We build humanoid torsos, arms and goods racks that work indoors, and customers now want them to move between rooms.
We ask for the design of an omnidirectional four-wheel mobile base to carry them.

1. Volume and cost: 400 a year, at no more than 7,500 euros each to build, with battery and sensors.
2. Payload: 80 kg, often tall.
3. Motion: travel in any direction and turn on the spot, up to 1.5 m/s.
4. Ground: at full load, slopes of 8 degrees, steps of 10 mm and gaps of 40 mm, in any direction of travel. All wheels must keep their grip on uneven floors.
5. Stopping: from full speed and load, the emergency stop brings it to rest within 0.5 m on the level. It must also stand still after an emergency stop on the slope. Parked there, it holds with its power off.
6. Size and mass: at most 640 mm long, 560 wide and 320 high over everything, and 65 kg unloaded, for our customers' lifting platforms.
7. Energy: 24 V, 2.5 hours on a charge. One person changes the battery without tools, with the payload in place.
8. Payload interface: four M4 screws, 182 mm apart across. One pair lies 244 mm ahead of the base's centre, the other 101 mm behind it. The payload's plugs come down through an opening 100 x 40 mm, centred 157 mm ahead. It draws up to 25 A there, or at the rear.
9. Charging: 29 V, 10 A, by cable or from our existing docks. These touch the rear at two heights, 129 and 165 mm above the floor.
10. Surroundings: indoors, IP22. The base must see obstacles all round with a payload mounted.
11. Making: we assemble and test in-house. Job shops and suppliers within reach cover casting, forging, machining, gears, sheet metal, extrusion, plastics, rubber, printing, coating and electronics.

The designer's answer:

**1. What the wheels must do**

I budget 55 kg for the base, so 135 kg loaded: 1,324 N, or 331 N a wheel.
- Slope: 1,324 x sin 8° = 184 N, plus 26 N rolling drag at 2 %. With a wheel radius of 62.5 mm, that is 210 / 4 x 0.0625 = 3.3 N m a wheel.
- Step: a wheel that climbs 10 mm by its own torque has a lever of √(62.5² - 52.5²) = 33.9 mm, so it needs 331 x 0.0339 = 11.2 N m.
- Gap: over 40 mm the wheel sinks 3.3 mm, which is milder than the step.
- Shock: for a drop off the step at full load I take 2,400 N a wheel, seven times its share.

**2. Four steered, driven wheels**

- Mecanum wheels lose on the step. Going sideways they climb on their rollers, and a roller of 20 mm diameter can't mount a 10 mm edge.
- Two driven wheels with castors would each need 6.6 N m on the slope, and the castors swing at every reversal.
- Four steered wheels share the load. With ±90° of steering and wheels that run both ways, every direction is covered, so no slip rings are needed.

Wheelbase is 388 mm and track 338 mm. Each wheel stands centred under its steering axis.

**3. One swinging axle instead of four springs**

A rigid frame would lift a wheel on uneven floors. Springs that give 10 mm under 331 N would let the deck rise 6 mm when the payload comes off, and a tall load would sway. They would also need four guides and dampers, and the cost target decides against them.

The front units sit on a rigid plate. The rear pair sits on a beam that rocks ±3° on a 16 mm pin. That moves each rear wheel 169 x tan 3° = 8.9 mm up or down. A wheel on a 10 mm step needs only 1.7°. Rubber buffers, then steel cups, end the swing.

**4. The drive inside the wheel**

A direct-drive motor of the same diameter would have to be about 4.4 times as long as the 26 mm motor chosen, and the tyre is 62 mm wide. So a 150 W outer-rotor motor drives through one planetary stage with a fixed carrier: sun 21, planets 36, ring 93, ratio 4.43.
- Torque: 1.4 N m at the motor gives 6 N m at the wheel, with 12 N m peak.
- Speed: 1.5 m/s is 229 rpm at the wheel and 1,015 rpm at the motor.
- Axle: 17 mm 42CrMo4, bored 9 for the cable. The shock gives 2,400 x 42 = 101 N m at the bracket, about 255 MPa at the flat. Where the axle thins to 11 mm inside the hub, the outboard bearing's 1,154 N on a lever of 36 mm gives about 320 MPa. Tempered 42CrMo4 of this size yields at about 750 MPa, so it bears both.

**5. Steering in the height above the tyre**

Turning a standing tyre takes about 0.8 x 331 x 0.062 / 4 = 4 N m. The unit gives 10 N m, or 20 at peak: 0.27 N m x 51 x 0.75. It turns 90° in half a second.

A two-stage planetary gearbox would fill the centre, where the wheel's cable has to pass. A size 17 strain-wave set gives 51:1 in one flat stage round a hollow shaft. A crossed-roller ring of 40 x 65 x 10 takes the wheel's forces, so the gear sees only torque.

The wheel's two flat cables rise through the axis and lie as a spiral of 2.5 turns above the motor. Steering winds them a quarter turn either way. A sector disc meets a pin at 125°.

**6. A frame built round the battery**

A 24 V, 30 Ah pack holds 720 Wh, which allows 288 W on average for 2.5 hours. It slides out to the left between two bulkheads, behind a hinged door, once a latch is raised. The payload stays on.

The axles sit on saddles outside the bulkheads. Two wheels in shock put 4,800 N x 105 mm = 504 N m into each wall. Gussets carry this from floor to flange, so that the wall doesn't bend. The frame is 4 mm S355, laser cut, bent and welded. At 400 a year that needs no casting tools, which serves the cost.

**7. Stopping without friction brakes**

The hub is full, and four brakes would cost money, so braking is electric. Stopping in 0.5 s takes 135 x 3 / 4 x 0.0625 = 6.3 N m a wheel. A timer opens the contactor 0.6 s after the button, whatever the software does. A resistor takes the braking energy. At each standstill of over 2 s the wheels turn to an X, which is meant to hold without power.

**8. Skin, water and sight**

- Shells are moulded PC-ABS, because ledges, bosses and light slots come in one piece. Their insert holes are drilled in a jig, since shrinkage scatters by more than the screws have room.
- The rear wheel arches are thinned inside for the steered wheel's lead at full swing.
- The plug opening leads into a sealed well with a drain hose.
- Two lidars stand at opposite deck corners, so that the payload can't hide a side from both. A depth camera looks forward.

**Making**
- Laser-cut sheet and plate: frame, axle plates, deck, tray.
- Turned steel and aluminium: steering housings, shafts, rims.
- Hobbed and broached gears. Sun and planets are hardened.
- Die-cast hub covers, turned at their seats.
- Tyres vulcanised on the rims.
- Wheel brackets from an extruded angle.
- Connector well printed in nylon powder and sealed with paint.
- Bought: motors, strain-wave sets, bearings, encoders, wheel drivers, battery, contactor, computer, lidars, camera, sockets, hinges.

**Assembly and service**
1. Weld and coat the frame. Fit slides, contactor, resistor, battery plug and computer.
2. Build hubs and steering units, and plug each wheel in at its bracket.
3. Slide in the electronics tray and shim it.
4. Bolt two units to the front plate and two to the beam. Wind in the flat cables and cover them.
5. Lower both axles onto the saddles. Fit well and harness.
6. Slide on the shells, push in the battery and hang the doors.
7. Fit pods and lidars to the deck, screw it down and store the steering zeros.

For service the deck lifts off after 16 screws. Once its cables are unplugged and the shell at its end is slid off, each axle comes out upward as a unit. At the front the connector well must come off first, as it covers two of the plate's bolts.

**Check against the brief**
- Volume: the processes suit 400 a year.
- Cost: not costed. Parts and assembly have to be priced against the 7,500 euros before release. The single swing beam, the sheet frame and the missing brakes serve it.
- Payload 80 kg: in the shock case the front plate bears about 2,400 x 114 / (91 x 10² / 6) = 180 MPa at its bolts, of 355. The bulkheads' margin isn't shown: the stress in walls, gussets and welds has to be worked out. The swing beam is 12 mm thick, because at the front plate's 10 mm the toe of its rib would bear an estimated 310 MPa in the shock case, against a yield of 355. At 12 mm it bears about 310 x (10 / 12)² = 215 MPa, to be tested.
- Directions and 1.5 m/s: met by calculation with low payloads, but 1.5 m/s is missed with tall ones, which must go slower, as shown below. Whether that will do is for the buyer to say.
- Slope: met, 3.3 N m against 6 rated. Gap: met by calculation.
- Step: 11.2 N m against 12 peak with the load spread evenly, to be tested. With the payload centred between its screws, 71 mm ahead, a front wheel carries 403 N and needs 13.7 N m, so the rear wheels must help by pushing: 1.7 / 0.0525 = 32 N each, of the 192 N that their peak torque gives.
- Grip on uneven floors: met within ±3° of swing.
- Emergency stop on the level: about 0.4 m calculated, to be tested. Tall loads can tip in it, as shown below.
- Emergency stop on the slope: missed. The steering is dead, so the wheels can't form the X, and the loaded base creeps at an estimated 0.27 m/s at most. Timers must keep steering and wheel drivers powered, beyond the present 0.6 s, until the base has stopped and the X is formed. How long that takes, and whether the turning wheels can catch a foot, has to be worked out. If the battery pack trips on the slope, timers can't help and the base creeps too: the steering needs a reserve of energy to form the X, its size still to be found.
- Parked on the slope: the X should hold, to be tested. The worst slope runs along two of the wheels, so that the other two hold nearly alone, at about 184 / 2 = 92 N sideways each, 0.28 of their load.
- Size: met, 575 x 500 x 287 mm over sockets and lidars, of 640 x 560 x 320.
- Mass: met, 53 to 56 kg of 65.
- 2.5 hours: holds up to 288 W on average, payload included, to be tested. Missed if the payload draws 25 A throughout, which empties the pack in 30 / 25 = 1.2 hours. The buyer must state its average draw, and the pack be sized for it.
- Battery change: met, by hand from the left side.
- Payload and dock interfaces: places met, with screws 182 mm apart, 244 ahead and 101 behind, the opening 157 ahead, and dock strips at 129 and 165 mm. The 25 A has no margin, as its fuse is of 25 A too: a larger one must be chosen, with sockets and leads to suit.
- Charging by cable: met, by a 29 V, 10 A socket at the rear.
- IP22: missed as drawn. A 12.5 mm ball passes the doors' 20 x 16 mm notches and the gaps round the wheels, so covers must be added between these and the electronics. Dripping water: to be tested.
- Sight: missed in part. The lidars scan all round, but at one level only, just above the pods at 270 mm. What lies wholly below or above it is seen only in front, by the camera. Depth cameras must be added at the rear and both sides, with their places and fields of view worked out; they add to the cost. The computer's five sockets are all taken, so it needs three more, and its 12 V supply has to be checked.

One more trade-off comes from the swing. Under a hard sideways stop a tall load first leans 3° onto a buffer cup. With the joint centre of mass above 169 / (3 / 9.81 + tan 3°) = 470 mm it could tip, so tall payloads must travel more slowly sideways. Lengthwise the limit is 194 x 9.81 / 3 = 634 mm with the payload centred on the base, and about 500 mm with it centred between its screws. The controller must cap speed and braking by each payload's centre of mass, so that no stop tips it, not even an emergency stop on the slope, and the one on the level still ends within 0.5 m. Wheel drivers that lose their power short the motors, which stops the base from full speed within about 0.3 m, at 1.5² / (2 x 0.3) = 3.8 m/s² on average. No cap on braking reaches that, so the speed cap alone must keep the load from tipping then. The caps have to be worked out and tested.

The model that follows has neither these caps nor the longer timers, the steering's reserve of energy and the added cameras. All of them hold up its release, as each protects people. It also lacks the covers for IP22 and the larger fuse for the payload, with its sockets and leads.

design.py (build123d, millimetres) builds the pieces and their assembly, and ends with product, the parts list, where each made piece names the folder of its shop programs. Its other words: bodies: what moves as one, the first standing still; joins: how the copies of a body hold; joints: a tree, each at 0 in the pose drawn; stops: copies that meet at the end of a range; couples: gears, screws, belts and cables; rolls: how it runs on the floor; cables: drawn only; order: each copy with the way it comes from, and how far; show: about six seconds of the product at work; along: threaded on before the wire is fixed; bends: pressed aside as the other moves; carries: the load of its use; yearly: how many are made in a year; spec: the ratings, loads, sizes and flows of such a product; drives: what moves each axis; tools: tool points with their payload. Part 1 of 4:

FILE: design.py
"""Mobile base with four steered hub wheels. X to the robot's right, Y forward, Z up from the floor."""

import functools
import math

from build123d import *


# ---- Body
LENGTH, WIDTH, HEIGHT = 552, 500, 250
WHEELBASE, TRACK = 388, 338
CORNER_R = 66
CORNER_X, CORNER_Y = WIDTH / 2 - CORNER_R, LENGTH / 2 - CORNER_R
QUADRANTS = [(1, 1), (1, -1), (-1, -1), (-1, 1)]  # front right, rear right, rear left, front left
SIDES = (1, -1)

# ---- Deck; an inset is measured inward from the body's outline
DECK_T, DECK_INSET = 4, 14
DECK_Z = HEIGHT - DECK_T
OPENING_W, OPENING_L, OPENING_Y = 100, 40, 157
EDGE_SCREW_INSET, SIDE_SCREW_Y, FRONT_SCREW_X, REAR_SCREW_X = 21, 122, 136, 76
FRAME_SCREW_X, POST_Y, FLANGE_SCREW_Y = 91, 244, 101

# ---- Shells
WALL = 3
DRAFT = math.tan(math.radians(0.6))  # upright walls lean for the mould
BAND_CREASE_Z, BAND_EDGE_Z, NOSE_EDGE_Z = 203, 182, 147
BAND_BEVEL = 2.2
RAMP_Y, RAMP_R = (131, 183), 14  # the band's lower edge drops toward the nose
LEDGE_INSET, BOSS_D, BOSS_H = 30, 12, 6
INSERT_D = 5  # takes a heat-set insert M4; drilled in a jig, since a shell's shrinkage scatters by more than its screws have room
LAP = 10  # the skirt reaches up behind the band
SKIRT_CREASE_Z, SKIRT_Z, SKIRT_INSET = 105, 50, 20
LIP_INSET, LIP_SCREW_INSET, LIP_SCREW_X, LIP_SCREW_Y = 33, 26.5, 60, 120
ARCH_Z, ARCH_R, ARCH_Y, ARCH_X = 92, 14, (148, 163), (116, 132)
SWEEP_R = 78  # kept free round each steering axis
RELIEF_INSET = 10  # the rear arches are thinned inside, for a steered tyre and its lead at full swing
DOOR_W, SEAM = 217, 1
PAD_W, PAD_H, PAD_Z, PAD_RISE = 76, 34, 146, 4
NOTCH_W, NOTCH_Y, NOTCH_Z, NOTCH_R, NOTCH_MOUTH_R = 20, 56, 230, 4, 2
LIGHT_Z, LIGHT_H, LIGHT_TAIL = 165, 10, 15  # a light runs on past each end of its corner
LAMP_MOUTH, LAMP_DEPTH, LAMP_WALL, LAMP_TAIL, LED_STRIP_W, LED_STRIP_T = 13, 7.5, 2, 20, 10, 0.6  # the channel behind a lens, and its strip
TRIM_TOP_W, TRIM_LOW_W, TRIM_H, TRIM_T = 182, 136, 33, 1
EYE_W, EYE_H, EYE_Z, PANE_T = 63, 21, 176, 2
PANEL_Y, PANEL_Z, PANEL_TOP_W, PANEL_LOW_W, PANEL_T = 281, 190, 256, 200, 3
PANEL_SCREWS = [(side * x, z) for side in SIDES for x, z in ((113, 236), (95, 197))]
PORT_Z, SOCKET_X, BUTTON_X = 218, 77, 26
SOCKET_FLANGE, SOCKET_PITCH, SOCKET_D, SOCKET_DEPTH = 30, 22, 20, 18
STOP_D, POWER_D = 16, 19
DOCK_W, DOCK_H, DOCK_Z, DOCK_Y, DOCK_SEAT_Y = 136, 64, 147, 283, 273
STRIP_W, STRIP_H, STRIP_T, STRIP_PITCH, STUD_PITCH, STUD_SEAT_D = 130, 24, 3, 36, 90, 4.1
POD_X, POD_Y, POD_FOOT, POD_TOP, POD_H, POD_WALL = 177, 205, 92, 70, 20, 2.5
POD_EYE_D, POD_SCREW = 53, 30
POD_LAND = 1.2  # an upright land round the foot takes the gate, off the face that stands on the deck
LIDAR_D, LIDAR_H, LIDAR_PCD, LIDAR_MARKS = 50, 37, 46, [(0, 0), (10, 10)]  # two dimples on its head show which way it looks
LIDAR_FOOT_D, LIDAR_Z, LIDAR_HOLE_D, GASKET_T, GASKET_BORE = 58, 0.8, 14, 1, 40  # the lidar's foot squeezes a gasket round its cable's hole

# ---- Hub wheel; Z runs outboard along the axle from the middle of the tyre
TYRE_D, TYRE_W, RIM_D = 125, 62, 103
AXLE_Z = TYRE_D / 2
TREAD_PAIRS, TREAD_DEPTH = 12, 2
RIM_W, RIM_BORE, RIM_SEAT_D, RING_GEAR_D = 56, 87, 90, 89
COVER_PCD, COVER_SCREWS, COVER_T = 96, 6, 3
DOME_FOOT_D, DOME_TOP_D, DOME_Z, HUB_BOSS_D, HUB_BOSS_Z = 89, 76, 39.5, 44, 42
SPIGOT_Z, GROOVE_Z, GROOVE_W, GROOVE_D = 22.5, 24.5, 2, 87.7  # takes an O-ring 87 x 1.5
CAP_D, CAP_H, CAP_SEAT_D = 19, 4.5, 14
MODULE, SUN_TEETH, PLANET_TEETH, RING_TEETH, PLANETS = 0.8, 21, 36, 93, 3  # 4.429 to 1
BACKLASH = 0.1
PLANET_R = MODULE * (SUN_TEETH + PLANET_TEETH) / 2
GEAR_Z, GEAR_W = 5, 11
PLANET_BEARING_Z, CARRIER_Z, CARRIER_T, CARRIER_D, CARRIER_BORE = 7.5, 18, 5, 60, 10.2
OUTER_BEARING_Z, INNER_BEARING_Z, ROTOR_BEARING_Z, WASHER_H, WASHER_BORE = 30, 28, -12, 0.8, 12
AXLE_D, AXLE_BORE, AXLE_FLAT, AXLE_SHANK_D, LEAD_HOLE_Z, CABLE_DROP = 17, 9, 7, 11, -24, 1.4
WHEEL_CABLE_D = 6  # three phases of 0.75 mm2, and nine cores of 0.08 mm2 in a screen: 5 V, 0 V, three Hall lines, and the pairs A and B
AXLE_MOUTH, LEAD_STANDOFF = 2, 7.6  # the lead begins its bend in the bore's chamfered mouth, and rises so far behind the bracket
STATOR_SEAT_D, STATOR_Z, STATOR_CUP_BORE, STATOR_CUP_Z = 16, -20, 34, -22
ROTOR_HUB_D, SUN_SEAT_D, SUN_BORE = 26, 14.5, 11.4
BELL_D, BELL_BORE, BELL_MOUTH_Z, THRUST_T = 82, 75, -23, 0.8
WHEEL_ENCODER_Z, WHEEL_ENCODER_D, WHEEL_ENCODER_BORE, WHEEL_ENCODER_PCD, WHEEL_SENSOR_R = -29, 79, 44, 52, 37.5  # Z: the face of its board that looks at the code ring
SEAT_FLANGE_D, SEAT_FLANGE_T, SEAT_FLOOR_Z, SEAT_PCD, SEAT_DOWEL_D, LEAD_SLOT_W = 61, 4.6, -24, 27.4, 2.5, 8  # the encoder's seat
WHEEL_READ_GAP, READ_GAP = 0.8, 0.5  # between a code ring and its sensor: in the wheel, and in the steering unit
# Each ball bearing has one tight ring, the one that turns against the load, and is pressed on by that ring alone; the other ring slides. All have the radial clearance C3.
PRESS, RING_FIT = 0.03, 0.01  # interference of a press fit, which is knurled or ground where it carries torque, and of a bearing's tight ring
SLIP, CLOSE, GLUE = 0.04, 0.02, 0.05  # clearance of a pilot, of one that centres the reducer or lets a bearing slide, and of a bonded seat
CIRCLIPS = {6: (5.7, 0.7, 8.3, 0.8), 16: (15.2, 1, 19.6, 1.2)}  # DIN 471: groove, thickness, outside, and the land beyond the groove

# ---- Steering unit; X runs outboard, Z is the height above the floor
ARM_Z, BRACKET_T, BRACKET_W, LEG_X, LEG_Z, LEG_T = 129, 12, 56, -42, 60, 18
ARM_TOP = ARM_Z + BRACKET_T
CLAMP_H, CLAMP_W, CLAMP_PITCH, CLAMP_GAP = 20, 48, 30, 1
CHANNEL_W, CHANNEL_Z, GROOVE_DEPTH, GROOVE_FROM_Z = 8, 133, 9, 88
GUARD_W, GUARD_H, GUARD_T, GUARD_Z, GUARD_PITCH = 52, 36, 2, 122, 42
WHEEL_PLUG_W, WHEEL_PLUG_L, WHEEL_PLUG_Z = 30, 24, 120
DISC_T, DISC_R, STOP_PIN_D, STOP_ANGLE = 3, 41, 5, 125
SPINDLE_PILOT_D, PILOT_DEPTH, SPINDLE_BORE, SPINDLE_PCD, SHOULDER_D = 24, 2, 20, 31, 46
RING_Z, RING_BORE, RING_D, RING_W = 148, 40, 65, 10  # crossed-roller ring
RING_TOP, RING_PROUD = RING_Z + RING_W, 0.1  # it stands out of its seat, so that the retainer clamps it
RETAINER_D, RETAINER_T, RETAINER_PCD, LIP_D = 86, 3, 74, 60.5
UNIT_D, UNIT_FLANGE_D, UNIT_PCD, UNIT_BORE, TIE_PCD = 80, 102, 91, 64, 72
MOTOR_D, SEAT_CHAMFER = 79, 1  # all above the gear housing passes freely through the unit's seat
PLATE_Z, PLATE_T = 156, 10
PLATE_TOP = PLATE_Z + PLATE_T
BEAM_T = 12  # the swing beam is thicker than the front plate, for the shock at its rib's toe
BEAM_TOP = PLATE_Z + BEAM_T
STEER_RATIO = 51  # strain-wave set of ratio 50 with its flexspline held
SPLINE_Z, SPLINE_T, SPLINE_D, SPLINE_BORE, SPLINE_PCD = 168, 6, 60, 45.5, 53
GENERATOR_Z, GENERATOR_T, GENERATOR_BORE, GENERATOR_FLAT = 170, 6, 16, 7.4
HAT_Z, HAT_T, HAT_BORE = 179, 3, 56
MOTOR_Z, MOTOR_TOP, STEER_STATOR_D = HAT_Z + HAT_T, 204, 60
SHAFT_D, SHAFT_BORE, SHAFT_COLLAR_D, UPPER_BEARING_Z, PRELOAD_H = 17, 13, 20, 202, 0.5
END_CAP_TOP, BOARD_Z, BOARD_D, BOARD_BORE, BOARD_PCD, BOARD_T = 208.5, 214, 64, 14, 56, 1.6
BOARD_PAD_D, LEAD_HOLE_R, LEAD_HOLE_D, DOWEL_PLAY = 7, 19, 8, 0.05
DOWEL_SLIP_D = 4 + DOWEL_PLAY
PIN_FIT = 0.01  # the stop pin and the spindle's dowel, both m6, hang over the wheel: their seats are reamed so much under size
STOP_SEAT_D, DOWEL_SEAT_D = STOP_PIN_D - PIN_FIT, 4 - PIN_FIT
CODE_D, CODE_T, CODE_HUB_D, CODE_HUB_TOP, SENSOR_R, SENSOR_H = 29, 2, 19, 223, 11.2, 0.9  # the steering's two code discs
TUBE_D, TUBE_BORE, TUBE_NECK_D, TUBE_FLAT, SET_SCREW_Z = 12, 8, 11, 5, 221
LID_TOP, LID_WALL, LID_SINK, LID_BORE_D = 225, 1.6, 1.8, 6.2
POWER_RIBBON_T, SIGNAL_RIBBON_T, RIBBON_W = 1.6, 1.2, 6.3  # the wheel's two flat cables, which lie face to face
RIBBONS_T = POWER_RIBBON_T + SIGNAL_RIBBON_T
REEL_D, PAN_BORE, PAN_H, PAN_COVER_T, LOOP_TURNS = 39, 83, 6.6, 1.5, 2.5  # they stand on edge in a spiral, between a reel on the cable tube and the pan on the lid
LIP_R, GRIP_L, GRIP_W, GRIP_SINK, GRIP_SQUEEZE = 4.4, 6, 6, 0.6, 0.3  # at each end they pass round a lip into a rubber grip
STEER_RANGE, SWING_RANGE, TURNING_R = 90, 3, 680

# ---- Frame and battery bay
SHEET_T = 4
FLOOR_Z = SKIRT_Z - SHEET_T
BAY_W, BAY_L, BULKHEAD_FLANGE = 170, 430, 27
TAB_X, TAB_L, TAB_PLAY = 120, 30, 0.3  # a bulkhead's tabs stand in slots of the floor
SADDLE_W, SADDLE_Y, REAR_SADDLE_Z = 150, 241, 123
GUSSET_L, GUSSET_TOP_L, RIB_L, RIB_H, RIB_CROWN, RIB_TOE = 56, 20, 210, 22, 50, 3  # the saddles' gussets, and the rib on the swing beam
PLATE_END_R, PLATE_BOLTS = 54, [(side * 55, y) for side in SIDES for y in (178, 226)]
PLATE_DOWELS = [(side * 30, 200) for side in SIDES]
PLATE_NOTCH_X, PLATE_NOTCH_Y = (62, 47), 170  # room for the plugs under the deck's sockets
PIVOT_Z, PIVOT_D, BUSH_D, BUSH_FLANGE, HOUSING_L, HOUSING_W = 142, 16, 20, 2, 52, 56
HOUSING_BOLTS = [(a * 20, b * 16) for a, b in QUADRANTS]
BLOCK_T, BLOCK_W, BLOCK_FOOT, BLOCK_PITCH, BLOCK_DOWEL_D, BLOCK_DOWEL_IN, BORE_CHAMFER = 14, 66, 10, 48, 5, 7, 0.6
BLOCK_Y = HOUSING_L / 2 + BUSH_FLANGE + 0.1 + BLOCK_T / 2
BUMPER_X, BUMPER_D, BUMPER_H, BUMPER_STUD = 56, 20, 25, 18
CUP_D, CUP_BORE, CUP_FLOOR, CUP_EDGE = 30, 24, 6, 0.4
POST_D, POST_THREADS = 16, ((4, 10), (6, 12))  # size and depth at its top and its foot
TRAY_Z, TRAY_T, TRAY_L, TRAY_H, TRAY_SCREW_X, TRAY_PLAY = 188, 2, 476, 18, 100, 1.5  # shims take up the play
TRAY_SLOT_X, TRAY_SLOT_W, TRAY_SLOT_L = 123, 32, 122
TRAY_TOP, TRAY_SCREW_Z = TRAY_Z + TRAY_T, TRAY_Z + 11
WINDOW_W, WINDOW_H, WINDOW_X, WINDOW_Z = 90, 22, 155, 219
BATTERY_L, BATTERY_W, BATTERY_H, BATTERY_X, BATTERY_Z = 270, 152, 121, 90, 58  # X: its inner end
SLIDE_L, SLIDE_W, SLIDE_H, SLIDE_X, SLIDE_SINK = 280, 20, 8, -214, 0.6  # X: the end at the door; the pack has 1 of play to each side and above
SLIDE_RAMP, SLIDE_TIP, SLIDE_PITCH = 25, 1.5, 110
FLOOR_SLIDE_Y, WALL_SLIDE_Z, TOP_SLIDE_Y = 35, 85, 66
LATCH_X, LATCH_D, LATCH_TIP_Z, LATCH_LIFT = -190, 8, 51, 9
KEEPER_T, KEEPER_TOP = 10, 57
PLUG_Z, PLUG_W, PLUG_H = 115, 44, 18
HINGE_X, HINGE_Y, HINGE_Z, HINGE_L, HINGE_PITCH, LEAF_T = 222.5, 65, SKIRT_Z, 36, 22, 1.5
LEAF_X, LEAF_SCREW_Z, LEAF_SCREW_X, DOOR_SWING = HINGE_X + LEAF_T, 61, 209, 98  # open, a door's edge lies 2 above the ground, which takes any load on it
CATCH_X, CATCH_Z, CATCH_PITCH = 229, 197.5, 36
WELL_Z, WELL_W, WELL_L, WELL_T, WELL_SCREW_X, WELL_PORT_X, WELL_SEAT_Z = 206, 122, 54, 3, 70, 21, 213
FOAM_W, FOAM_T, WELL_TOP = 5, 4, 243.3  # the deck squeezes the foam by a third
DRAIN_AT, DRAIN_BORE, SPIGOT_L, HOSE_D, HOSE_BORE, HOSE_END_Z = (55, 137), 4, 12, 8, 6, 43
CAMERA_Y, CAMERA_PITCH, CAMERA_FOOT_Y, CAMERA_SCREW_Z = 253, 44, 238, 179
DRIVER_X, DRIVER_W, DRIVER_L, DRIVER_H, FOOT_T = 180, 76, 110, 34, 4
DRIVER_SCREWS = [(a * 30, b * 50) for a, b in QUADRANTS]
DRIVER_PLUG_Z, CLIP_Y = TRAY_TOP + DRIVER_H - 8, 75
STANDOFF_H = 6
POWER_X, POWER_W, POWER_L = 42, 120, 140
CONTROL_X, CONTROL_W, CONTROL_L = -85, 90, 100
CONTACTOR_AT, RESISTOR_AT, COMPUTER_AT = (170, 45), (152, -44), (-9, 146)
IMU_AT, FOOT_PITCH = (-112, -64), 56
RECEIVER_X, RECEIVER_Z, RECEIVER_T = -115, 188, 13  # stuck inside the front band, so that its antenna looks out through plastic
RESISTOR_L, RESISTOR_W, RESISTOR_H, RESISTOR_SCREWS = 89, 72, 42, [(a * 35, b * 28.5) for a, b in QUADRANTS]
COMPUTER_W, COMPUTER_L, COMPUTER_H, COMPUTER_SCREWS = 116, 104, 48, [(a * 45, b * 40) for a, b in QUADRANTS]
PORTS_H, PORTS = 18, {"rear lidar": (-40, 13, 6), "data": (-21, 12, 9), "supply": (6, 11, 8), "front lidar": (24, 13, 6), "camera": (40, 13, 6)}  # the computer's sockets: x, width, height

# ---- Fasteners: pitch, clearance hole, countersunk head
PITCH = {2.5: 0.45, 3: 0.5, 4: 0.7, 5: 0.8, 6: 1.0, 12: 1.75}
CLEAR = {2.5: 2.9, 3: 3.4, 4: 4.5, 5: 5.5, 6: 6.6}
SUNK_HEAD = {3: 6.8, 4: 9.0, 5: 11.2, 6: 13.5}
CLINCH = {4: (5.4, 7.9, 2), 6: (8.7, 11, 4)}  # shank, body, height
UP = (Align.CENTER, Align.CENTER, Align.MIN)
DOWN = (Align.CENTER, Align.CENTER, Align.MAX)


# ==== Features that many pieces share

def outline(points):
    """A closed sketch. A third number rounds that corner or, if negative, chamfers it."""
    with BuildSketch() as sketch:
        area = sum(a[0] * b[1] - a[1] * b[0] for a, b in zip(points, points[1:] + points[:1]))
        Polygon(*[p[:2] for p in (points if area > 0 else points[::-1])], align=None)
        for x, y, size in (p for p in points if len(p) > 2):
            corner = sketch.vertices().sort_by_distance((x, y, 0))[0]
            fillet(corner, size) if size > 0 else chamfer(corner, -size)
    return sketch.sketch


def turn(points, mode=Mode.ADD):
    """Revolves a profile of (radius, z) about Z."""
    revolve(Plane.XZ * outline(points), Axis.Z, mode=mode)


def sleeve(bore, outside, z0, z1, mode=Mode.ADD):
    turn([(bore / 2, z0), (outside / 2, z0), (outside / 2, z1), (bore / 2, z1)], mode)


def above(z):
    return Plane.XY.offset(z)


def below(z):
    return Plane((0, 0, z), x_dir=(1, 0, 0), z_dir=(0, 0, -1))


def facing_y(y):
    """A plane that looks along +Y; its x is -X and its y is Z."""
    return Plane((0, y, 0), x_dir=(-1, 0, 0), z_dir=(0, 1, 0))


def circle_of(pcd, count, start=0):
    return [(pcd / 2 * math.cos(a), pcd / 2 * math.sin(a)) for a in (math.radians(start + k * 360 / count) for k in range(count))]


def spots(plane, points):
    return [plane.location * Pos(*point) for point in points]


def holes(plane, points, d, depth):
    with Locations(*spots(plane, points)):
        Cylinder(d / 2, depth, align=DOWN, mode=Mode.SUBTRACT)


def tapped(plane, points, d, depth):
    """Blind threads, with the tap drill two pitches deeper."""
    holes(plane, points, d, depth)
    holes(plane, points, d - PITCH[d], depth + 2 * PITCH[d])


def countersunk(plane, points, d, depth, sink=0):
    """sink: how far the head lies under the face."""
    mouth = SUNK_HEAD[d] + 2 * sink
    holes(plane, points, CLEAR[d], depth)
    with Locations(*spots(plane, points)):
        Cone(CLEAR[d] / 2, mouth / 2, (mouth - CLEAR[d]) / 2, align=DOWN, mode=Mode.SUBTRACT)


def bosses(plane, points, d, height):
    """Round bosses that rise from a plane, with draft."""
    with Locations(*spots(plane, points)):
        Cone(d / 2, d / 2 - 2 * DRAFT * height, height, align=UP)


def block(x0, x1, y0, y1, z0, z1, mode=Mode.ADD):
    with Locations(((x0 + x1) / 2, (y0 + y1) / 2, (z0 + z1) / 2)):
        Box(abs(x1 - x0), abs(y1 - y0), abs(z1 - z0), mode=mode)


def rounded(width, height, radius, at=(0, 0)):
    with BuildSketch() as sketch:
        with Locations(at):
            SlotOverall(width, height) if 2 * radius == height else RectangleRounded(width, height, radius)
    return sketch.sketch


def mirrored(half):
    """The points of one half of an outline, and their mirror images across x = 0."""
    return half + [(-p[0], *p[1:]) for p in half[::-1]]


# ==== Skin. A rear piece is drawn facing +Y like a front one, and turned round where it is placed.

SHELL_Y = DOOR_W / 2 + SEAM
BAND_SLOPE = math.atan2(DECK_INSET - (BAND_CREASE_Z - NOSE_EDGE_Z) * DRAFT, DECK_Z - BAND_CREASE_Z)
SKIRT_TOP = BAND_EDGE_Z + LAP


def band_inset(z):
    return (min(z, BAND_CREASE_Z) - NOSE_EDGE_Z) * DRAFT + max(z - BAND_CREASE_Z, 0) * math.tan(BAND_SLOPE)


def skirt_inset(z):
    return band_inset(SKIRT_TOP) + WALL + 0.05 + (SKIRT_TOP - z) * DRAFT


def band_inside(low, high):
    """The band's inner face, as (inset, z) from low to high."""
    return [(band_inset(low) + WALL, low), (band_inset(BAND_CREASE_Z) + WALL, BAND_CREASE_Z - 0.5, 5), (band_inset(high) + WALL / math.cos(BAND_SLOPE), high)]


def band_outside(low, high=DECK_Z):
    return [(band_inset(high), high), (band_inset(BAND_CREASE_Z), BAND_CREASE_Z, 8), (band_inset(low), low)]


def skirt_outside():
    return [(skirt_inset(SKIRT_TOP), SKIRT_TOP), (skirt_inset(SKIRT_CREASE_Z), SKIRT_CREASE_Z, 8), (SKIRT_INSET, SKIRT_Z)]


def skirt_inside(low):
    lean = (SKIRT_INSET - skirt_inset(SKIRT_CREASE_Z)) / (SKIRT_CREASE_Z - SKIRT_Z)
    return [(SKIRT_INSET + WALL * math.hypot(1, lean) - (low - SKIRT_Z) * lean, low), (skirt_inset(SKIRT_CREASE_Z) + WALL, SKIRT_CREASE_Z + 0.5, 5), (skirt_inset(SKIRT_TOP) + WALL, SKIRT_TOP)]


def with_root(point, wall=WALL):
    """An inside corner between two walls of a moulding, rounded by half the wall."""
    return (*point, wall / 2)


def side_section(points, y):
    """A section of (inset, z), standing on the right side of the body."""
    return Plane.XZ.offset(-y) * outline([(WIDTH / 2 - p[0], *p[1:]) for p in points])


def round_corner(points, side_y, end_x):
    """Runs a section along the side from side_y, round the front right corner and along the end to end_x."""
    section, axis = side_section(points, CORNER_Y), Axis((CORNER_X, CORNER_Y, 0), (0, 0, 1))
    with BuildPart() as run:
        extrude(section, CORNER_Y - side_y, dir=(0, -1, 0))
        revolve(section, axis, 90)
        extrude(section.rotate(axis, 90), CORNER_X - end_x, dir=(-1, 0, 0))
    return run.part


def round_end(points, side_y=SHELL_Y):
    with BuildPart() as run:
        add(round_corner(points, side_y, 0))
        mirror(about=Plane.YZ)
    return run.part


def under_band(front, lift=0):
    """All that lies under the band's lower edge, or under a line so much higher."""
    high, low, far = BAND_EDGE_Z + lift, NOSE_EDGE_Z + lift, LENGTH
    shift = lift * math.tan(math.atan2(high - low, RAMP_Y[1] - RAMP_Y[0]) / 2)
    edge = [(0, high), (RAMP_Y[0] + shift, high, RAMP_R + lift), (RAMP_Y[1] + shift, low, RAMP_R + LAP - lift), (far, low)] if front else [(0, high), (far, high)]
    with BuildPart() as room:
        extrude(Plane.YZ * outline(edge + [(far, 0), (0, 0)]), WIDTH, both=True)
    return room.part


def light_slot(inset, depth, gap=0):
    """The round-ended slot of the right corner light, from an inset inward."""
    half = LIGHT_H / 2 - gap
    side_y, end_x = CORNER_Y - LIGHT_TAIL + LIGHT_H / 2, CORNER_X - LIGHT_TAIL + LIGHT_H / 2
    with BuildPart() as slot:
        add(round_corner([(inset, LIGHT_Z - half), (inset + depth, LIGHT_Z - half), (inset + depth, LIGHT_Z + half), (inset, LIGHT_Z + half)], side_y, end_x))
        with Locations(*spots(Plane.YZ.offset(WIDTH / 2 - inset), [(side_y, LIGHT_Z)]), *spots(facing_y(LENGTH / 2 - inset), [(-end_x, LIGHT_Z)])):
            Cylinder(half, depth, align=DOWN)
    return slot.part


def both_lights(inset, depth):
    slot = light_slot(inset, depth)
    return [slot, slot.mirror(Plane.YZ)]


def edge_screws(end_x):
    diagonal = (CORNER_R - EDGE_SCREW_INSET) / math.sqrt(2)
    return mirrored([(WIDTH / 2 - EDGE_SCREW_INSET, SIDE_SCREW_Y), (CORNER_X + diagonal, CORNER_Y + diagonal), (end_x, LENGTH / 2 - EDGE_SCREW_INSET)])


LIP_SCREWS = mirrored([(WIDTH / 2 - LIP_SCREW_INSET, LIP_SCREW_Y), (LIP_SCREW_X, LENGTH / 2 - LIP_SCREW_INSET)])
FRAME_SCREWS = mirrored([(FRAME_SCREW_X, POST_Y), (FRAME_SCREW_X, -FLANGE_SCREW_Y)])
DECK_SCREWS = edge_screws(FRONT_SCREW_X) + [(-x, -y) for x, y in edge_screws(REAR_SCREW_X)]
TRIM_PLANE = Plane((0, LENGTH / 2 - DECK_INSET, DECK_Z), x_dir=(-1, 0, 0), z_dir=(0, math.cos(BAND_SLOPE), math.sin(BAND_SLOPE)))
DOCK_STUDS = [(a * STUD_PITCH / 2, b * STRIP_PITCH / 2) for a, b in QUADRANTS]
SOCKET_SCREWS = [(a * SOCKET_PITCH / 2, b * SOCKET_PITCH / 2) for a, b in QUADRANTS]
POD_PLACES = [Location((a * POD_X, b * POD_Y, HEIGHT), (0, 0, -90 * k)) for k, (a, b) in enumerate(QUADRANTS)]
POD_SCREWS = [(POD_SCREW, -POD_SCREW), (-POD_SCREW, POD_SCREW)]
LIDAR_SCREWS, LIDAR_PLUG = circle_of(LIDAR_PCD, 3, 45), circle_of(GASKET_BORE - LIDAR_HOLE_D - 2, 1, 225)[0]


def trim_outline(gap, over):
    flare = (TRIM_TOP_W - TRIM_LOW_W) / 2 / TRIM_H
    return outline(mirrored([(TRIM_TOP_W / 2 + over * flare - gap, over), (TRIM_LOW_W / 2 - gap, gap - TRIM_H, 6)]))


def band(front):
    """The upper shell: sloping shoulder, bevelled lower edge, and a ledge with inserts under the deck."""
    low, ledge = NOSE_EDGE_Z - LAP, DECK_Z - WALL
    screws, (*inside, root) = edge_screws(FRONT_SCREW_X if front else REAR_SCREW_X), band_inside(low, ledge)
    with BuildPart() as shell:
        add(round_end(band_outside(low) + inside + [with_root(root), (LEDGE_INSET, ledge), (LEDGE_INSET, DECK_Z)]))
        add(under_band(front), mode=Mode.SUBTRACT)
        rim = [e for e in shell.edges() if e.bounding_box().max.Z < BAND_EDGE_Z + 0.01 and e.bounding_box().max.Y > SHELL_Y + 1]
        chamfer([e for e in rim if all(abs(v.X) > WIDTH / 2 - 1 or v.Y > LENGTH / 2 - 1 for v in e.vertices())], BAND_BEVEL)
        bosses(below(DECK_Z - 1), [(x, -y) for x, y in screws], BOSS_D, BOSS_H - 1)
        holes(above(DECK_Z), screws, INSERT_D, BOSS_H)
    return shell.part


@functools.cache
def make_front_band():
    with BuildPart() as shell:
        add(band(True))
        extrude(TRIM_PLANE.offset(-TRIM_T) * trim_outline(0, 5), 2 * TRIM_T, mode=Mode.SUBTRACT)
        extrude(facing_y(LENGTH / 2) * rounded(EYE_W, EYE_H, EYE_H / 2, (0, EYE_Z)), -2 * WALL, mode=Mode.SUBTRACT)
        add(both_lights(-1, 2 * WALL), mode=Mode.SUBTRACT)
        holes(above(DECK_Z), mirrored([(FRAME_SCREW_X, POST_Y)]), POST_D + 3, WALL)
    return shell.part


def panel_window():
    return rounded(2 * SOCKET_X + SOCKET_FLANGE + 2, SOCKET_FLANGE + 2, 4, (0, PORT_Z))


@functools.cache
def make_rear_band():
    with BuildPart() as shell:
        add(band(False))
        for x, z in PANEL_SCREWS:  # pads for the panel's screws
            low, high, inset = z - 4, min(z + 22, DECK_Z - 1), band_inset(z) + WALL + 4
            pad = [(band_inset(low) + 1, low), (inset, low), (inset + (high - low) * DRAFT, high), (band_inset(high) + 1, high)]
            extrude(Plane.YZ.offset(x) * outline([(LENGTH / 2 - i, h) for i, h in pad]), 3.5, both=True)
        holes(facing_y(LENGTH / 2), PANEL_SCREWS, 2.3, 20)
        extrude(facing_y(LENGTH / 2) * panel_window(), -20, mode=Mode.SUBTRACT)
    return shell.part


def arch():
    """The right wheel arch."""
    with BuildPart() as room:
        for plane, (foot, top), mode in ((Plane.YZ, ARCH_Y, Mode.ADD), (Plane.XZ, ARCH_X, Mode.INTERSECT)):
            lean = (top - foot) / (ARCH_Z - SKIRT_Z)
            extrude(plane * outline([(foot - lean * 5, SKIRT_Z - 5), (top, ARCH_Z, ARCH_R), (LENGTH, ARCH_Z), (LENGTH, SKIRT_Z - 5)]), LENGTH, both=True, mode=mode)
    return room.part


def skirt(front):
    """The lower shell: wheel arches, and a lip with inserts that stands on the frame's floor."""
    lip = SKIRT_Z + WALL
    root, *inside = skirt_inside(lip)
    with BuildPart() as shell:
        add(round_end(skirt_outside() + [(LIP_INSET, SKIRT_Z), (LIP_INSET, lip), with_root(root)] + inside))
        add([arch(), arch().mirror(Plane.YZ)], mode=Mode.SUBTRACT)
        holes(above(lip + 0.5), mirrored([(TRACK / 2 - WALL, WHEELBASE / 2)]), 2 * (SWEEP_R - WALL), 2 * WALL)
        if front:
            add(under_band(True, LAP - 1), mode=Mode.INTERSECT)
        bosses(above(SKIRT_Z + 1), LIP_SCREWS, BOSS_D, BOSS_H - 1)
        holes(above(SKIRT_Z + BOSS_H), LIP_SCREWS, INSERT_D, BOSS_H)
    return shell.part


@functools.cache
def make_front_skirt():
    return skirt(True)


def tyre_reliefs():
    section = [(RELIEF_INSET, ARCH_Z), (RELIEF_INSET - 0.3, SKIRT_CREASE_Z), (LIP_INSET, SKIRT_CREASE_Z), (LIP_INSET, ARCH_Z)]
    with BuildPart() as room:
        add(round_corner(section, ARCH_Y[1] + ARCH_R + 2, ARCH_X[1] + ARCH_R + 2))
    return [room.part, room.part.mirror(Plane.YZ)]


@functools.cache
def make_rear_skirt():
    with BuildPart() as shell:
        add(skirt(False))
        add(tyre_reliefs(), mode=Mode.SUBTRACT)
        extrude(facing_y(DOCK_SEAT_Y) * rounded(DOCK_W - 2, DOCK_H - 2, 5, (0, DOCK_Z)), -WALL)
        holes(facing_y(DOCK_SEAT_Y), [(x, DOCK_Z + z) for x, z in DOCK_STUDS], CLEAR[4], 3 * WALL)
        add(both_lights(WALL, 2 * WALL), mode=Mode.SUBTRACT)
    return shell.part


LEAF_SCREWS = [y * HINGE_Y + k * HINGE_PITCH / 2 for y in SIDES for k in SIDES]


@functools.cache
def make_door_panel():
    face = WIDTH / 2 - skirt_inset(PAD_Z)
    with BuildPart() as door:
        extrude(side_section(skirt_outside() + skirt_inside(SKIRT_Z), 0), DOOR_W / 2, both=True)
        extrude(Plane.YZ.offset(face - 1) * rounded(PAD_W, PAD_H, 4, (0, PAD_Z)), PAD_RISE + 1, taper=5)
        fillet(door.faces().sort_by(Axis.X)[-1].edges(), 1.5)
        extrude(Plane.YZ.offset(face - WALL - 1) * rounded(PAD_W - 2 * WALL, PAD_H - 2 * WALL, 2, (0, PAD_Z)), PAD_RISE + 1, taper=5, mode=Mode.SUBTRACT)
        seat = Plane((LEAF_X, 0, 0), x_dir=(0, -1, 0), z_dir=(-1, 0, 0))
        bosses(seat.offset(-7.5), [(y, LEAF_SCREW_Z) for y in LEAF_SCREWS], 8, 7.5)  # for the hinges
        holes(seat, [(y, LEAF_SCREW_Z) for y in LEAF_SCREWS], 4, 6)  # heat-set inserts M3
    return door.part


def door_band(notch_y):
    edge, top = BAND_EDGE_Z, DECK_Z - 1
    bevel = [(band_inset(edge) + BAND_BEVEL, edge)]
    with BuildPart() as door:
        extrude(side_section(band_outside(edge + BAND_BEVEL, top) + bevel + band_inside(edge, top), 0), DOOR_W / 2, both=True)
        notch = mirrored([(NOTCH_W, HEIGHT), (NOTCH_W, top), (NOTCH_W / 2, top, NOTCH_MOUTH_R), (NOTCH_W / 2, NOTCH_Z, NOTCH_R)])
        extrude(Plane.YZ * Pos(notch_y, 0) * outline(notch), WIDTH / 2, mode=Mode.SUBTRACT)
    return door.part


@functools.cache
def make_right_door_band():
    return door_band(NOTCH_Y)


@functools.cache
def make_left_door_band():
    with BuildPart() as door:
        add(make_right_door_band().mirror(Plane.XZ))
    return door.part


@functools.cache
def make_deck():
    top = above(HEIGHT)
    with BuildPart() as deck:
        extrude(above(DECK_Z) * rounded(WIDTH - 2 * DECK_INSET, LENGTH - 2 * DECK_INSET, CORNER_R - DECK_INSET), DECK_T)
        extrude(top * rounded(OPENING_W, OPENING_L, 2, (0, OPENING_Y)), -DECK_T, mode=Mode.SUBTRACT)
        countersunk(top, DECK_SCREWS + FRAME_SCREWS, 4, DECK_T)
        for place in POD_PLACES:
            holes(Plane(place), POD_SCREWS, CLEAR[3], DECK_T)
        for place in POD_PLACES[::2]:
            holes(Plane(place), LIDAR_SCREWS, CLEAR[3], DECK_T)
            holes(Plane(place), [LIDAR_PLUG], LIDAR_HOLE_D, DECK_T)
    return deck.part


def pod_outline(size):
    """Square, with a wide round at the deck's corner and another opposite it."""
    half, shrink = size / 2, (POD_FOOT - size) / 2
    return outline([(half, half, half - 1), (-half, half, 8 - shrink / 3), (-half, -half, half - 11), (half, -half, 8 - shrink / 3)])


def pod_room():
    """The hollow of the pod."""
    lean = (POD_FOOT - POD_TOP) / POD_H
    with BuildPart() as room:
        loft([pod_outline(POD_FOOT - 2.3 * POD_WALL), above(POD_H - POD_WALL) * pod_outline(POD_TOP + (lean - 2.3) * POD_WALL)], ruled=True)
        fillet(room.faces().sort_by(Axis.Z)[-1].edges(), POD_WALL / 2)
    return room.part


def pod_notch():
    with BuildPart() as notch:
        plane = Plane((-POD_FOOT * 0.37, -POD_FOOT * 0.37, 0), x_dir=(1, -1, 0), z_dir=(-1, -1, 0))
        extrude(plane * outline(mirrored([(3.5, -1), (3, 5, 2.5)])), 7, both=True)
    return notch.part


@functools.cache
def make_pod():
    with BuildPart() as pod:
        loft([pod_outline(POD_FOOT), above(POD_LAND) * pod_outline(POD_FOOT - 0.05), above(POD_H) * pod_outline(POD_TOP)], ruled=True)
        fillet(pod.faces().sort_by(Axis.Z)[-1].edges(), 1)
        add(pod_room(), mode=Mode.SUBTRACT)
        seam = pod_outline(POD_TOP - 5).face().cut(pod_outline(POD_TOP - 7).face())
        extrude(above(POD_H) * seam, -0.5, mode=Mode.SUBTRACT)
        holes(above(POD_H), [(0, 0)], POD_EYE_D, POD_WALL)
        bosses(below(POD_H - 1), [(x, -y) for x, y in POD_SCREWS], 6.5, POD_H - 1)
        with Locations(*POD_SCREWS):
            Cone(1.25, 1.05, POD_H - POD_WALL, align=UP, mode=Mode.SUBTRACT)
        add(pod_notch(), mode=Mode.SUBTRACT)
    return pod.part


@functools.cache
def make_pod_cap():
    """Shuts the pod where no lidar stands; its flange is bonded under the pod's roof."""
    roof, r = POD_H - POD_WALL, POD_EYE_D / 2 - 0.1
    with BuildPart() as cap:
        turn([(0, POD_H), (r, POD_H, -0.6), (r, roof), (r + 3, roof), (r + 3, roof - 1.5), (r - 2, roof - 1.5), (r - 2, POD_H - 2), (0, POD_H - 2)])
    return cap.part


@functools.cache
def make_lidar_gasket():
    """Keeps what drips into the pod out of the deck's holes; drawn as thick as it is cut."""
    with BuildPart() as gasket:
        sleeve(GASKET_BORE, LIDAR_FOOT_D, 0, GASKET_T)
        holes(above(GASKET_T), LIDAR_SCREWS, CLEAR[3], GASKET_T)
    return gasket.part


@functools.cache
def make_front_trim():
    with BuildPart() as trim:
        extrude(trim_outline(0.2, -0.4), TRIM_T)
    return trim.part


@functools.cache
def make_camera_window():
    with BuildPart() as window:
        extrude(rounded(EYE_W + 12, EYE_H + 10, 8), PANE_T)
    return window.part


FRONT_LIGHT_INSET, REAR_LIGHT_INSET = band_inset(LIGHT_Z), skirt_inset(LIGHT_Z)
FRONT_LAMP, REAR_LAMP = (FRONT_LIGHT_INSET, 1), (REAR_LIGHT_INSET, -1)  # and which way the wall leans


def lens(inset):
    """An opal strip, bent round the corner's centre."""
    with BuildPart() as strip:
        add(light_slot(inset, WALL, 0.05).translate((-CORNER_X, -CORNER_Y, -LIGHT_Z)))
    return strip.part


@functools.cache
def make_front_lens():
    return lens(FRONT_LIGHT_INSET)


@functools.cache
def make_rear_lens():
    return lens(REAR_LIGHT_INSET)


def behind_lens(section, tail):
    """Runs a section of (inset, height over the light's middle) round a corner, which points along X."""
    return round_corner(section, CORNER_Y - tail, CORNER_X - tail).translate((-CORNER_X, -CORNER_Y, 0)).rotate(Axis.Z, -45)


def lamp_section(inset, lean):
    """The outside and the room of a channel whose rims lie on the shell's inner face, which leans."""
    rim, floor, mouth, draft = inset + WALL + GLUE, inset + WALL + LAMP_DEPTH, LAMP_MOUTH / 2, 0.3
    half = lambda z, deep, r: [(rim + lean * DRAFT * z, z), (deep, z - math.copysign(draft, z), r)]
    return [half(z, deep, r) + half(-z, deep, r)[::-1] for z, deep, r in ((mouth + LAMP_WALL, floor + LAMP_WALL, 1.5 * LAMP_WALL), (mouth, floor, LAMP_WALL / 2))]


def light_carrier(inset, lean):
    """A white channel that opens toward the lens; the LED strip is stuck on its floor."""
    outside, room = lamp_section(inset, lean)
    with BuildPart() as channel:
        add(behind_lens(outside + room[::-1], LAMP_TAIL))
    return channel.part


@functools.cache
def make_front_light_carrier():
    return light_carrier(*FRONT_LAMP)


@functools.cache
def make_rear_light_carrier():
    return light_carrier(*REAR_LAMP)


def panel_outline(inset):
    flare = (PANEL_TOP_W - PANEL_LOW_W) / 2 / (HEIGHT - PANEL_Z)
    edge = inset * math.hypot(1, flare)
    return outline(mirrored([(PANEL_TOP_W / 2 - edge - inset * flare, HEIGHT - inset, 3), (PANEL_LOW_W / 2 - edge + inset * flare, PANEL_Z + inset, 8 - inset)]))


def panel_room():
    back = LENGTH / 2 - DECK_INSET
    with BuildPart() as room:
        extrude(facing_y(back) * panel_outline(2.5), PANEL_Y - PANEL_T - back, taper=1)
        fillet(room.faces().sort_by(Axis.Y)[-1].edges(), PANEL_T / 2)
    return room.part


def panel_pins():
    """The screw holes, which widen toward the back."""
    return [place * Solid.make_cone(1.9, CLEAR[3] / 2, 17.5) for place in spots(facing_y(PANEL_Y - 20), PANEL_SCREWS)]


def shoulder_room():
    """What the rear band and the deck take away from the panel."""
    shoulder = band_outside(BAND_EDGE_Z) + [(LEDGE_INSET, BAND_EDGE_Z), (LEDGE_INSET, DECK_Z)]
    with BuildPart() as room:
        extrude(Plane.YZ * outline([(LENGTH / 2 - p[0], *p[1:]) for p in shoulder]), PANEL_TOP_W, both=True)
    return room.part


@functools.cache
def make_rear_panel():
    """A wedge that lies on the band's shoulder and carries the sockets and buttons."""
    face, back = facing_y(PANEL_Y), LENGTH / 2 - DECK_INSET + 0.3
    with BuildPart() as panel:
        extrude(facing_y(back) * panel_outline(0), PANEL_Y - back, taper=1)
        fillet(panel.faces().sort_by(Axis.Y)[-1].edges(), 2)
        add(panel_room(), mode=Mode.SUBTRACT)
        bosses(Plane(facing_y(PANEL_Y - 1).location * Rot(180, 0, 0)), [(x + k * math.copysign(2.5, x) * (z > PORT_Z), 1.5 * k * (z < PORT_Z) - z) for x, z in PANEL_SCREWS for k in (0, 1)], 8.5, 17)
        add(shoulder_room(), mode=Mode.SUBTRACT)
        add(panel_pins(), mode=Mode.SUBTRACT)
        holes(face, PANEL_SCREWS, 6, 2.5)
        holes(face, mirrored([(SOCKET_X, PORT_Z)]), SOCKET_D + 0.5, PANEL_T)
        holes(face, mirrored([(SOCKET_X + x, PORT_Z + z) for x, z in SOCKET_SCREWS]), 4, PANEL_T)  # heat-set inserts M3
        holes(face, [(-BUTTON_X, PORT_Z)], STOP_D + 0.3, PANEL_T)
        holes(face, [(BUTTON_X, PORT_Z)], POWER_D + 0.3, PANEL_T)
    return panel.part


DOCK_T = DOCK_Y - DOCK_SEAT_Y
STRIP_SEAT = DOCK_T - STRIP_T + 0.5


def strip_pockets():
    return [above(STRIP_SEAT) * rounded(STRIP_W + 0.4, STRIP_H + 0.4, 5.2, (0, side * STRIP_PITCH / 2)) for side in SIDES]


def dock_outline():
    return rounded(DOCK_W, DOCK_H, 6)


@functools.cache
def make_dock_carrier():
    with BuildPart() as carrier:
        extrude(dock_outline(), DOCK_T)
        for pocket in strip_pockets():
            extrude(pocket, STRIP_T, mode=Mode.SUBTRACT)
        holes(above(DOCK_T), DOCK_STUDS, CLEAR[4], DOCK_T)
    return carrier.part


@functools.cache
def make_dock_strip():
    with BuildPart() as strip:
        extrude(rounded(STRIP_W, STRIP_H, 5), STRIP_T)
        holes(below(0), mirrored([(STUD_PITCH / 2, 0)]), STUD_SEAT_D, 2)  # seats of the soldered studs
    return strip.part

# ==== Hub wheel

def gear_outline(teeth, tip, root, play):
    """Involute teeth of 20 degrees, the first on +X; play thins each tooth."""
    pitch_r, angle = MODULE * teeth / 2, math.radians(20)
    base = pitch_r * math.cos(angle)
    involute = lambda a: math.tan(a) - a
    half = lambda r: (math.pi * MODULE / 2 - play) / (2 * pitch_r) + involute(angle) - involute(math.acos(min(base / r, 1)))
    radii = [root, (max(root, base) + pitch_r) / 2, tip] if root < base else [root, pitch_r, tip]
    at = lambda r, a: (r * math.cos(a), r * math.sin(a))
    edges = []
    for k in range(teeth):
        middle, following = 2 * math.pi * k / teeth, 2 * math.pi * (k + 1) / teeth
        rising, falling = [at(r, middle - half(r)) for r in radii], [at(r, middle + half(r)) for r in radii[::-1]]
        edges += [Edge.make_three_point_arc(*rising), Edge.make_line(rising[-1], falling[0]),
                  Edge.make_three_point_arc(*falling), Edge.make_line(falling[-1], at(root, following - half(root)))]
    return Face(Wire(edges))


def spur(teeth):
    return gear_outline(teeth, MODULE * (teeth / 2 + 1), MODULE * (teeth / 2 - 1.25), BACKLASH)


def ring_teeth():
    return gear_outline(RING_TEETH, MODULE * (RING_TEETH / 2 + 1.25), MODULE * (RING_TEETH / 2 - 0.9), -BACKLASH / 2).rotate(Axis.Z, 180 / RING_TEETH)


def tread_grooves():
    """Pairs of slanted grooves that run in from each shoulder."""
    grooves = []
    for length, slant, start in ((38, 22, -5.5), (27, -16, 5.5)):
        with BuildPart() as groove:
            extrude(Plane.YZ.offset(TYRE_D / 2 - TREAD_DEPTH) * outline(mirrored([(1.3, -length / 2), (0.7, length / 2)])), TREAD_DEPTH + 1, taper=-22)
        reach = length / 2 * math.cos(math.radians(slant))
        swing = math.degrees((length / 2 - 1) * math.sin(math.radians(slant)) / (TYRE_D / 2))
        one = groove.part.rotate(Axis.X, slant).translate((0, 0, reach - TYRE_W / 2 - 1)).rotate(Axis.Z, start - swing)
        for k in range(TREAD_PAIRS):
            grooves += [one.rotate(Axis.Z, 360 * k / TREAD_PAIRS), one.mirror(Plane.XY).rotate(Axis.Z, 360 * (k + 0.5) / TREAD_PAIRS)]
    return grooves


@functools.cache
def make_tyre():
    with BuildPart() as tyre:
        turn([(RIM_D / 2, -TYRE_W / 2), (TYRE_D / 2, -TYRE_W / 2, 2), (TYRE_D / 2, TYRE_W / 2, 2), (RIM_D / 2, TYRE_W / 2)])
        add(tread_grooves(), mode=Mode.SUBTRACT)
    return tyre.part


COVER_HOLES = circle_of(COVER_PCD, COVER_SCREWS, 30)


@functools.cache
def make_rim():
    """The ring gear's seat is smaller than the O-rings', which its knurl must pass."""
    half, seat, gear, step = RIM_W / 2, RIM_SEAT_D / 2, RING_GEAR_D / 2, GEAR_Z + GEAR_W + 2
    with BuildPart() as rim:
        turn([(seat, -half, -0.6), (RIM_D / 2, -half), (RIM_D / 2, half), (seat, half, -0.6), (seat, step + 1), (gear, step), (gear, GEAR_Z), (RIM_BORE / 2, GEAR_Z),
              (RIM_BORE / 2, 0.5 - SPIGOT_Z), (seat, 0.5 - SPIGOT_Z)])
        for end in (above(half), below(-half)):
            tapped(end, COVER_HOLES, 2.5, 6.5)
    return rim.part


def cover_profile(inboard, stock=0):
    """Half section of a hub cover; stock is left on the faces that are turned."""
    face, spigot, flange = RIM_W / 2 - stock, (RIM_SEAT_D - SLIP) / 2, RIM_D / 2 - 0.2
    top = HUB_BOSS_Z - 1.5 * inboard
    seat, bore = (15 - RING_FIT / 2, 12.5) if inboard else (13 - RING_FIT / 2, CAP_SEAT_D / 2)  # bearing 6903 and lip seal, or bearing 6000 and cap
    mouth, floor = (INNER_BEARING_Z, INNER_BEARING_Z + 7) if inboard else (OUTER_BEARING_Z, OUTER_BEARING_Z + 8)
    outside = [(bore - stock, top), (HUB_BOSS_D / 2 - 2, top, 1), (HUB_BOSS_D / 2, DOME_Z), (DOME_TOP_D / 2, DOME_Z, 1), (DOME_FOOT_D / 2, RIM_W / 2 + COVER_T, 1),
               (flange - 0.06, RIM_W / 2 + COVER_T), (flange, face)]
    groove = [(spigot, GROOVE_Z + GROOVE_W), (GROOVE_D / 2, GROOVE_Z + GROOVE_W), (GROOVE_D / 2, GROOVE_Z), (spigot, GROOVE_Z)]
    pilot = [(spigot + 1.6 * stock, face), (spigot + stock, SPIGOT_Z)] if stock else [(spigot, face), *groove, (spigot, SPIGOT_Z, -0.5)]
    hollow = [(42, SPIGOT_Z), (41.5, 29.8, 2), (36.5, DOME_Z - COVER_T, 2), (seat + 4.5, DOME_Z - COVER_T, 1.5), (seat + 4, mouth)]
    relief = [] if inboard else [(11 - 1.5 * stock, floor - stock), (11 - 1.6 * stock, floor + 0.6 - stock)]
    seats = [(seat - stock, mouth), (seat - 2 * stock, floor - stock)] if stock else [(seat, mouth, -0.4), (seat, floor)]
    return outside + pilot + hollow + seats + relief + [(bore - 1.6 * stock, floor + 0.6 * (not inboard) - stock)]


def hub_cover(inboard, stock=0):
    rib = [(HUB_BOSS_D / 2 - 1, DOME_Z - 1), (HUB_BOSS_D / 2 - 1, DOME_Z + 0.8), (DOME_TOP_D / 2 + 0.4, DOME_Z + 0.8), (DOME_FOOT_D / 2 + 0.4, RIM_W / 2 + COVER_T + 0.8),
           (RIM_D / 2 - 2, RIM_W / 2 + COVER_T + 0.8), (RIM_D / 2 - 1, RIM_W / 2 + COVER_T - 1), (DOME_FOOT_D / 2 - 0.5, RIM_W / 2 + COVER_T - 1), (DOME_TOP_D / 2 - 0.5, DOME_Z - 1)]
    with BuildPart() as cover:
        turn(cover_profile(inboard, stock))
        for k in range(COVER_SCREWS):
            extrude((Plane.XZ * outline(rib)).rotate(Axis.Z, 360 * k / COVER_SCREWS), 0.8, both=True)
        if not stock:
            holes(above(RIM_W / 2 + COVER_T), COVER_HOLES, CLEAR[2.5], COVER_T)
    return cover.part


@functools.cache
def make_outer_cover():
    return hub_cover(False)


@functools.cache
def make_inner_cover():
    return hub_cover(True)


@functools.cache
def make_hub_cap():
    plug = CAP_SEAT_D / 2 - GLUE
    with BuildPart() as cap:
        turn([(0, HUB_BOSS_Z - 3), (plug, HUB_BOSS_Z - 3, -0.4), (plug, HUB_BOSS_Z), (CAP_D / 2, HUB_BOSS_Z), (CAP_D / 2, HUB_BOSS_Z + CAP_H, 1.5), (0, HUB_BOSS_Z + CAP_H)])
    return cap.part


AXLE_END, AXLE_TIP = LEG_X - LEG_T, OUTER_BEARING_Z + 8
AXLE_TOP = Plane((-AXLE_D, 0, 0), x_dir=(0, 0, 1), z_dir=(-1, 0, 0))  # looks up once the wheel is fitted


@functools.cache
def make_axle():
    """Hollow for the cable. Stator and carrier are tight against shoulders; the inner rings of the bearings 6903, 6801 and 6000 slide on."""
    end, stator, rotor = (AXLE_D - CLOSE) / 2, (STATOR_SEAT_D + PRESS) / 2, (12 - CLOSE) / 2
    shank, carrier, tip = AXLE_SHANK_D / 2, (CARRIER_BORE + PRESS) / 2, (10 - CLOSE) / 2
    with BuildPart() as axle:
        turn([(AXLE_BORE / 2, AXLE_END, -AXLE_MOUTH), (end, AXLE_END, -0.6), (end, -INNER_BEARING_Z), (10.5, -INNER_BEARING_Z),
              (10.5, STATOR_Z), (stator, STATOR_Z), (stator, ROTOR_BEARING_Z - 1, -0.4), (7.2, ROTOR_BEARING_Z - 1), (7.2, ROTOR_BEARING_Z), (rotor, ROTOR_BEARING_Z),
              (rotor, ROTOR_BEARING_Z + 10, -0.2), (shank, ROTOR_BEARING_Z + 10), (shank, CARRIER_Z), (carrier, CARRIER_Z), (carrier, OUTER_BEARING_Z - 2), (tip, OUTER_BEARING_Z - 1),
              (tip, AXLE_TIP, -0.4), (0, AXLE_TIP), (0, LEAD_HOLE_Z + 3), (AXLE_BORE / 2, LEAD_HOLE_Z + 3)])
        block(-AXLE_D, -AXLE_FLAT, -AXLE_D, AXLE_D, AXLE_END, LEG_X, Mode.SUBTRACT)
        holes(AXLE_TOP, [(LEAD_HOLE_Z, 0)], 6, AXLE_D)
    return axle.part


WHEEL_ENCODER_BACK = WHEEL_ENCODER_Z - BOARD_T
SEAT_BACK, SEAT_ROOM_R = WHEEL_ENCODER_BACK - SEAT_FLANGE_T, 20.3  # the inner cover's boss turns within this
SEAT_SCREWS, SEAT_DOWEL, WHEEL_ENCODER_SCREWS = circle_of(SEAT_PCD, 2, 90), circle_of(SEAT_PCD, 1), circle_of(WHEEL_ENCODER_PCD, 3)


def lead_slot():
    return above(WHEEL_ENCODER_BACK) * rounded(WHEEL_ENCODER_BORE / 2 + 4, LEAD_SLOT_W, 3.5, (-WHEEL_ENCODER_BORE / 4 - 6, 0))


@functools.cache
def make_encoder_seat():
    """Centred in the stator's cup, screwed to its web and clocked to its teeth by a dowel. The encoder's board is centred by the neck and keyed in the slot, which lets the leads out."""
    pilot, neck, flange, step = (STATOR_CUP_BORE - SLIP) / 2, (WHEEL_ENCODER_BORE - SLIP) / 2, SEAT_FLANGE_D / 2, STATOR_CUP_Z - 0.3
    with BuildPart() as seat:
        turn([(11, STATOR_Z), (pilot, STATOR_Z, -0.4), (pilot, step), (neck, step, -0.4), (neck, WHEEL_ENCODER_BACK), (flange, WHEEL_ENCODER_BACK), (flange, SEAT_BACK, -0.4),
              (SEAT_ROOM_R, SEAT_BACK, -0.4), (SEAT_ROOM_R, SEAT_FLOOR_Z), (11, SEAT_FLOOR_Z)])
        extrude(lead_slot(), STATOR_Z - WHEEL_ENCODER_BACK, mode=Mode.SUBTRACT)
        holes(above(STATOR_Z), SEAT_SCREWS, CLEAR[2.5], STATOR_Z - SEAT_FLOOR_Z)
        holes(above(STATOR_Z), SEAT_DOWEL, SEAT_DOWEL_D, STATOR_Z - SEAT_FLOOR_Z)
        holes(above(WHEEL_ENCODER_BACK), WHEEL_ENCODER_SCREWS, 3, SEAT_FLANGE_T)
    return seat.part


@functools.cache
def make_rotor_hub():
    r, low, seat = (ROTOR_HUB_D + PRESS) / 2, ROTOR_BEARING_Z, (21 - RING_FIT) / 2
    with BuildPart() as hub:
        turn([(seat, low, -0.4), (r + 2, low, -0.4), (r + 2, 0), (r, 0), (r, GEAR_Z - 1, -0.4), (SUN_SEAT_D / 2, GEAR_Z - 1, -0.4), (SUN_SEAT_D / 2, low + 11),
              (9.5, low + 11), (9.5, low + 10), (seat, low + 10)])  # seat of two bearings 6801
    return hub.part


SUN_Z, SUN_TOP = GEAR_Z - 1, GEAR_Z + GEAR_W + 1


def sun_blank(stock=0):
    shank, tip = (SUN_SEAT_D + PRESS) / 2 + stock, MODULE * (SUN_TEETH / 2 + 1)
    return [(SUN_BORE / 2, SUN_Z - 5), (shank, SUN_Z - 5, -0.4), (shank, SUN_Z), (tip, SUN_Z), (tip, SUN_TOP), (SUN_BORE / 2, SUN_TOP)]


@functools.cache
def make_sun_gear():
    with BuildPart() as sun:
        turn([p for p in sun_blank() if p[1] < SUN_Z] + [sun_blank()[2], (SUN_BORE / 2, SUN_Z)])
        extrude(above(SUN_Z) * spur(SUN_TEETH), SUN_TOP - SUN_Z, dir=(0, 0, 1))
        holes(above(SUN_TOP), [(0, 0)], SUN_BORE, SUN_TOP - SUN_Z)
    return sun.part


PLANET_LIP_Z = PLANET_BEARING_Z + 6


def planet_bore(stock=0):
    """Its lip lies behind the bearing, so that the gear can't creep toward the magnet bell."""
    seat = (19 - RING_FIT) / 2 - stock  # of a bearing 626
    return [(seat + 0.4, GEAR_Z), (seat, GEAR_Z + 0.4), (seat, PLANET_LIP_Z), (8.25, PLANET_LIP_Z), (8.25, GEAR_Z + GEAR_W)]


@functools.cache
def make_planet_gear():
    with BuildPart() as planet:
        extrude(above(GEAR_Z) * spur(PLANET_TEETH), GEAR_W, dir=(0, 0, 1))
        turn(planet_bore() + [(0, GEAR_Z + GEAR_W), (0, GEAR_Z)], Mode.SUBTRACT)
    return planet.part


def circlip_groove(d, z):
    """Diameter, low end and high end of the groove under a hub whose face lies at z."""
    groove, thick, *_ = CIRCLIPS[d]
    return groove, z - thick - 0.1, z


def clipped_end(d, r, z):
    """The profile of a shaft's lower end, up to the hub that its circlip holds."""
    groove, low, high = circlip_groove(d, z)
    return [(r, low - CIRCLIPS[d][3], -0.3), (r, low), (groove / 2, low), (groove / 2, high), (r, high)]


@functools.cache
def make_planet_pin():
    """The bearing 626 slides on, between the collar and a circlip."""
    shank, seat = (6 + PRESS) / 2, (6 - CLOSE) / 2
    end = clipped_end(6, seat, PLANET_BEARING_Z)
    with BuildPart() as pin:
        turn([(0, end[0][1]), *end, (seat, PLANET_LIP_Z), (4.5, PLANET_LIP_Z), (4.5, CARRIER_Z), (shank, CARRIER_Z), (shank, CARRIER_Z + CARRIER_T, -0.4), (0, CARRIER_Z + CARRIER_T)])
    return pin.part
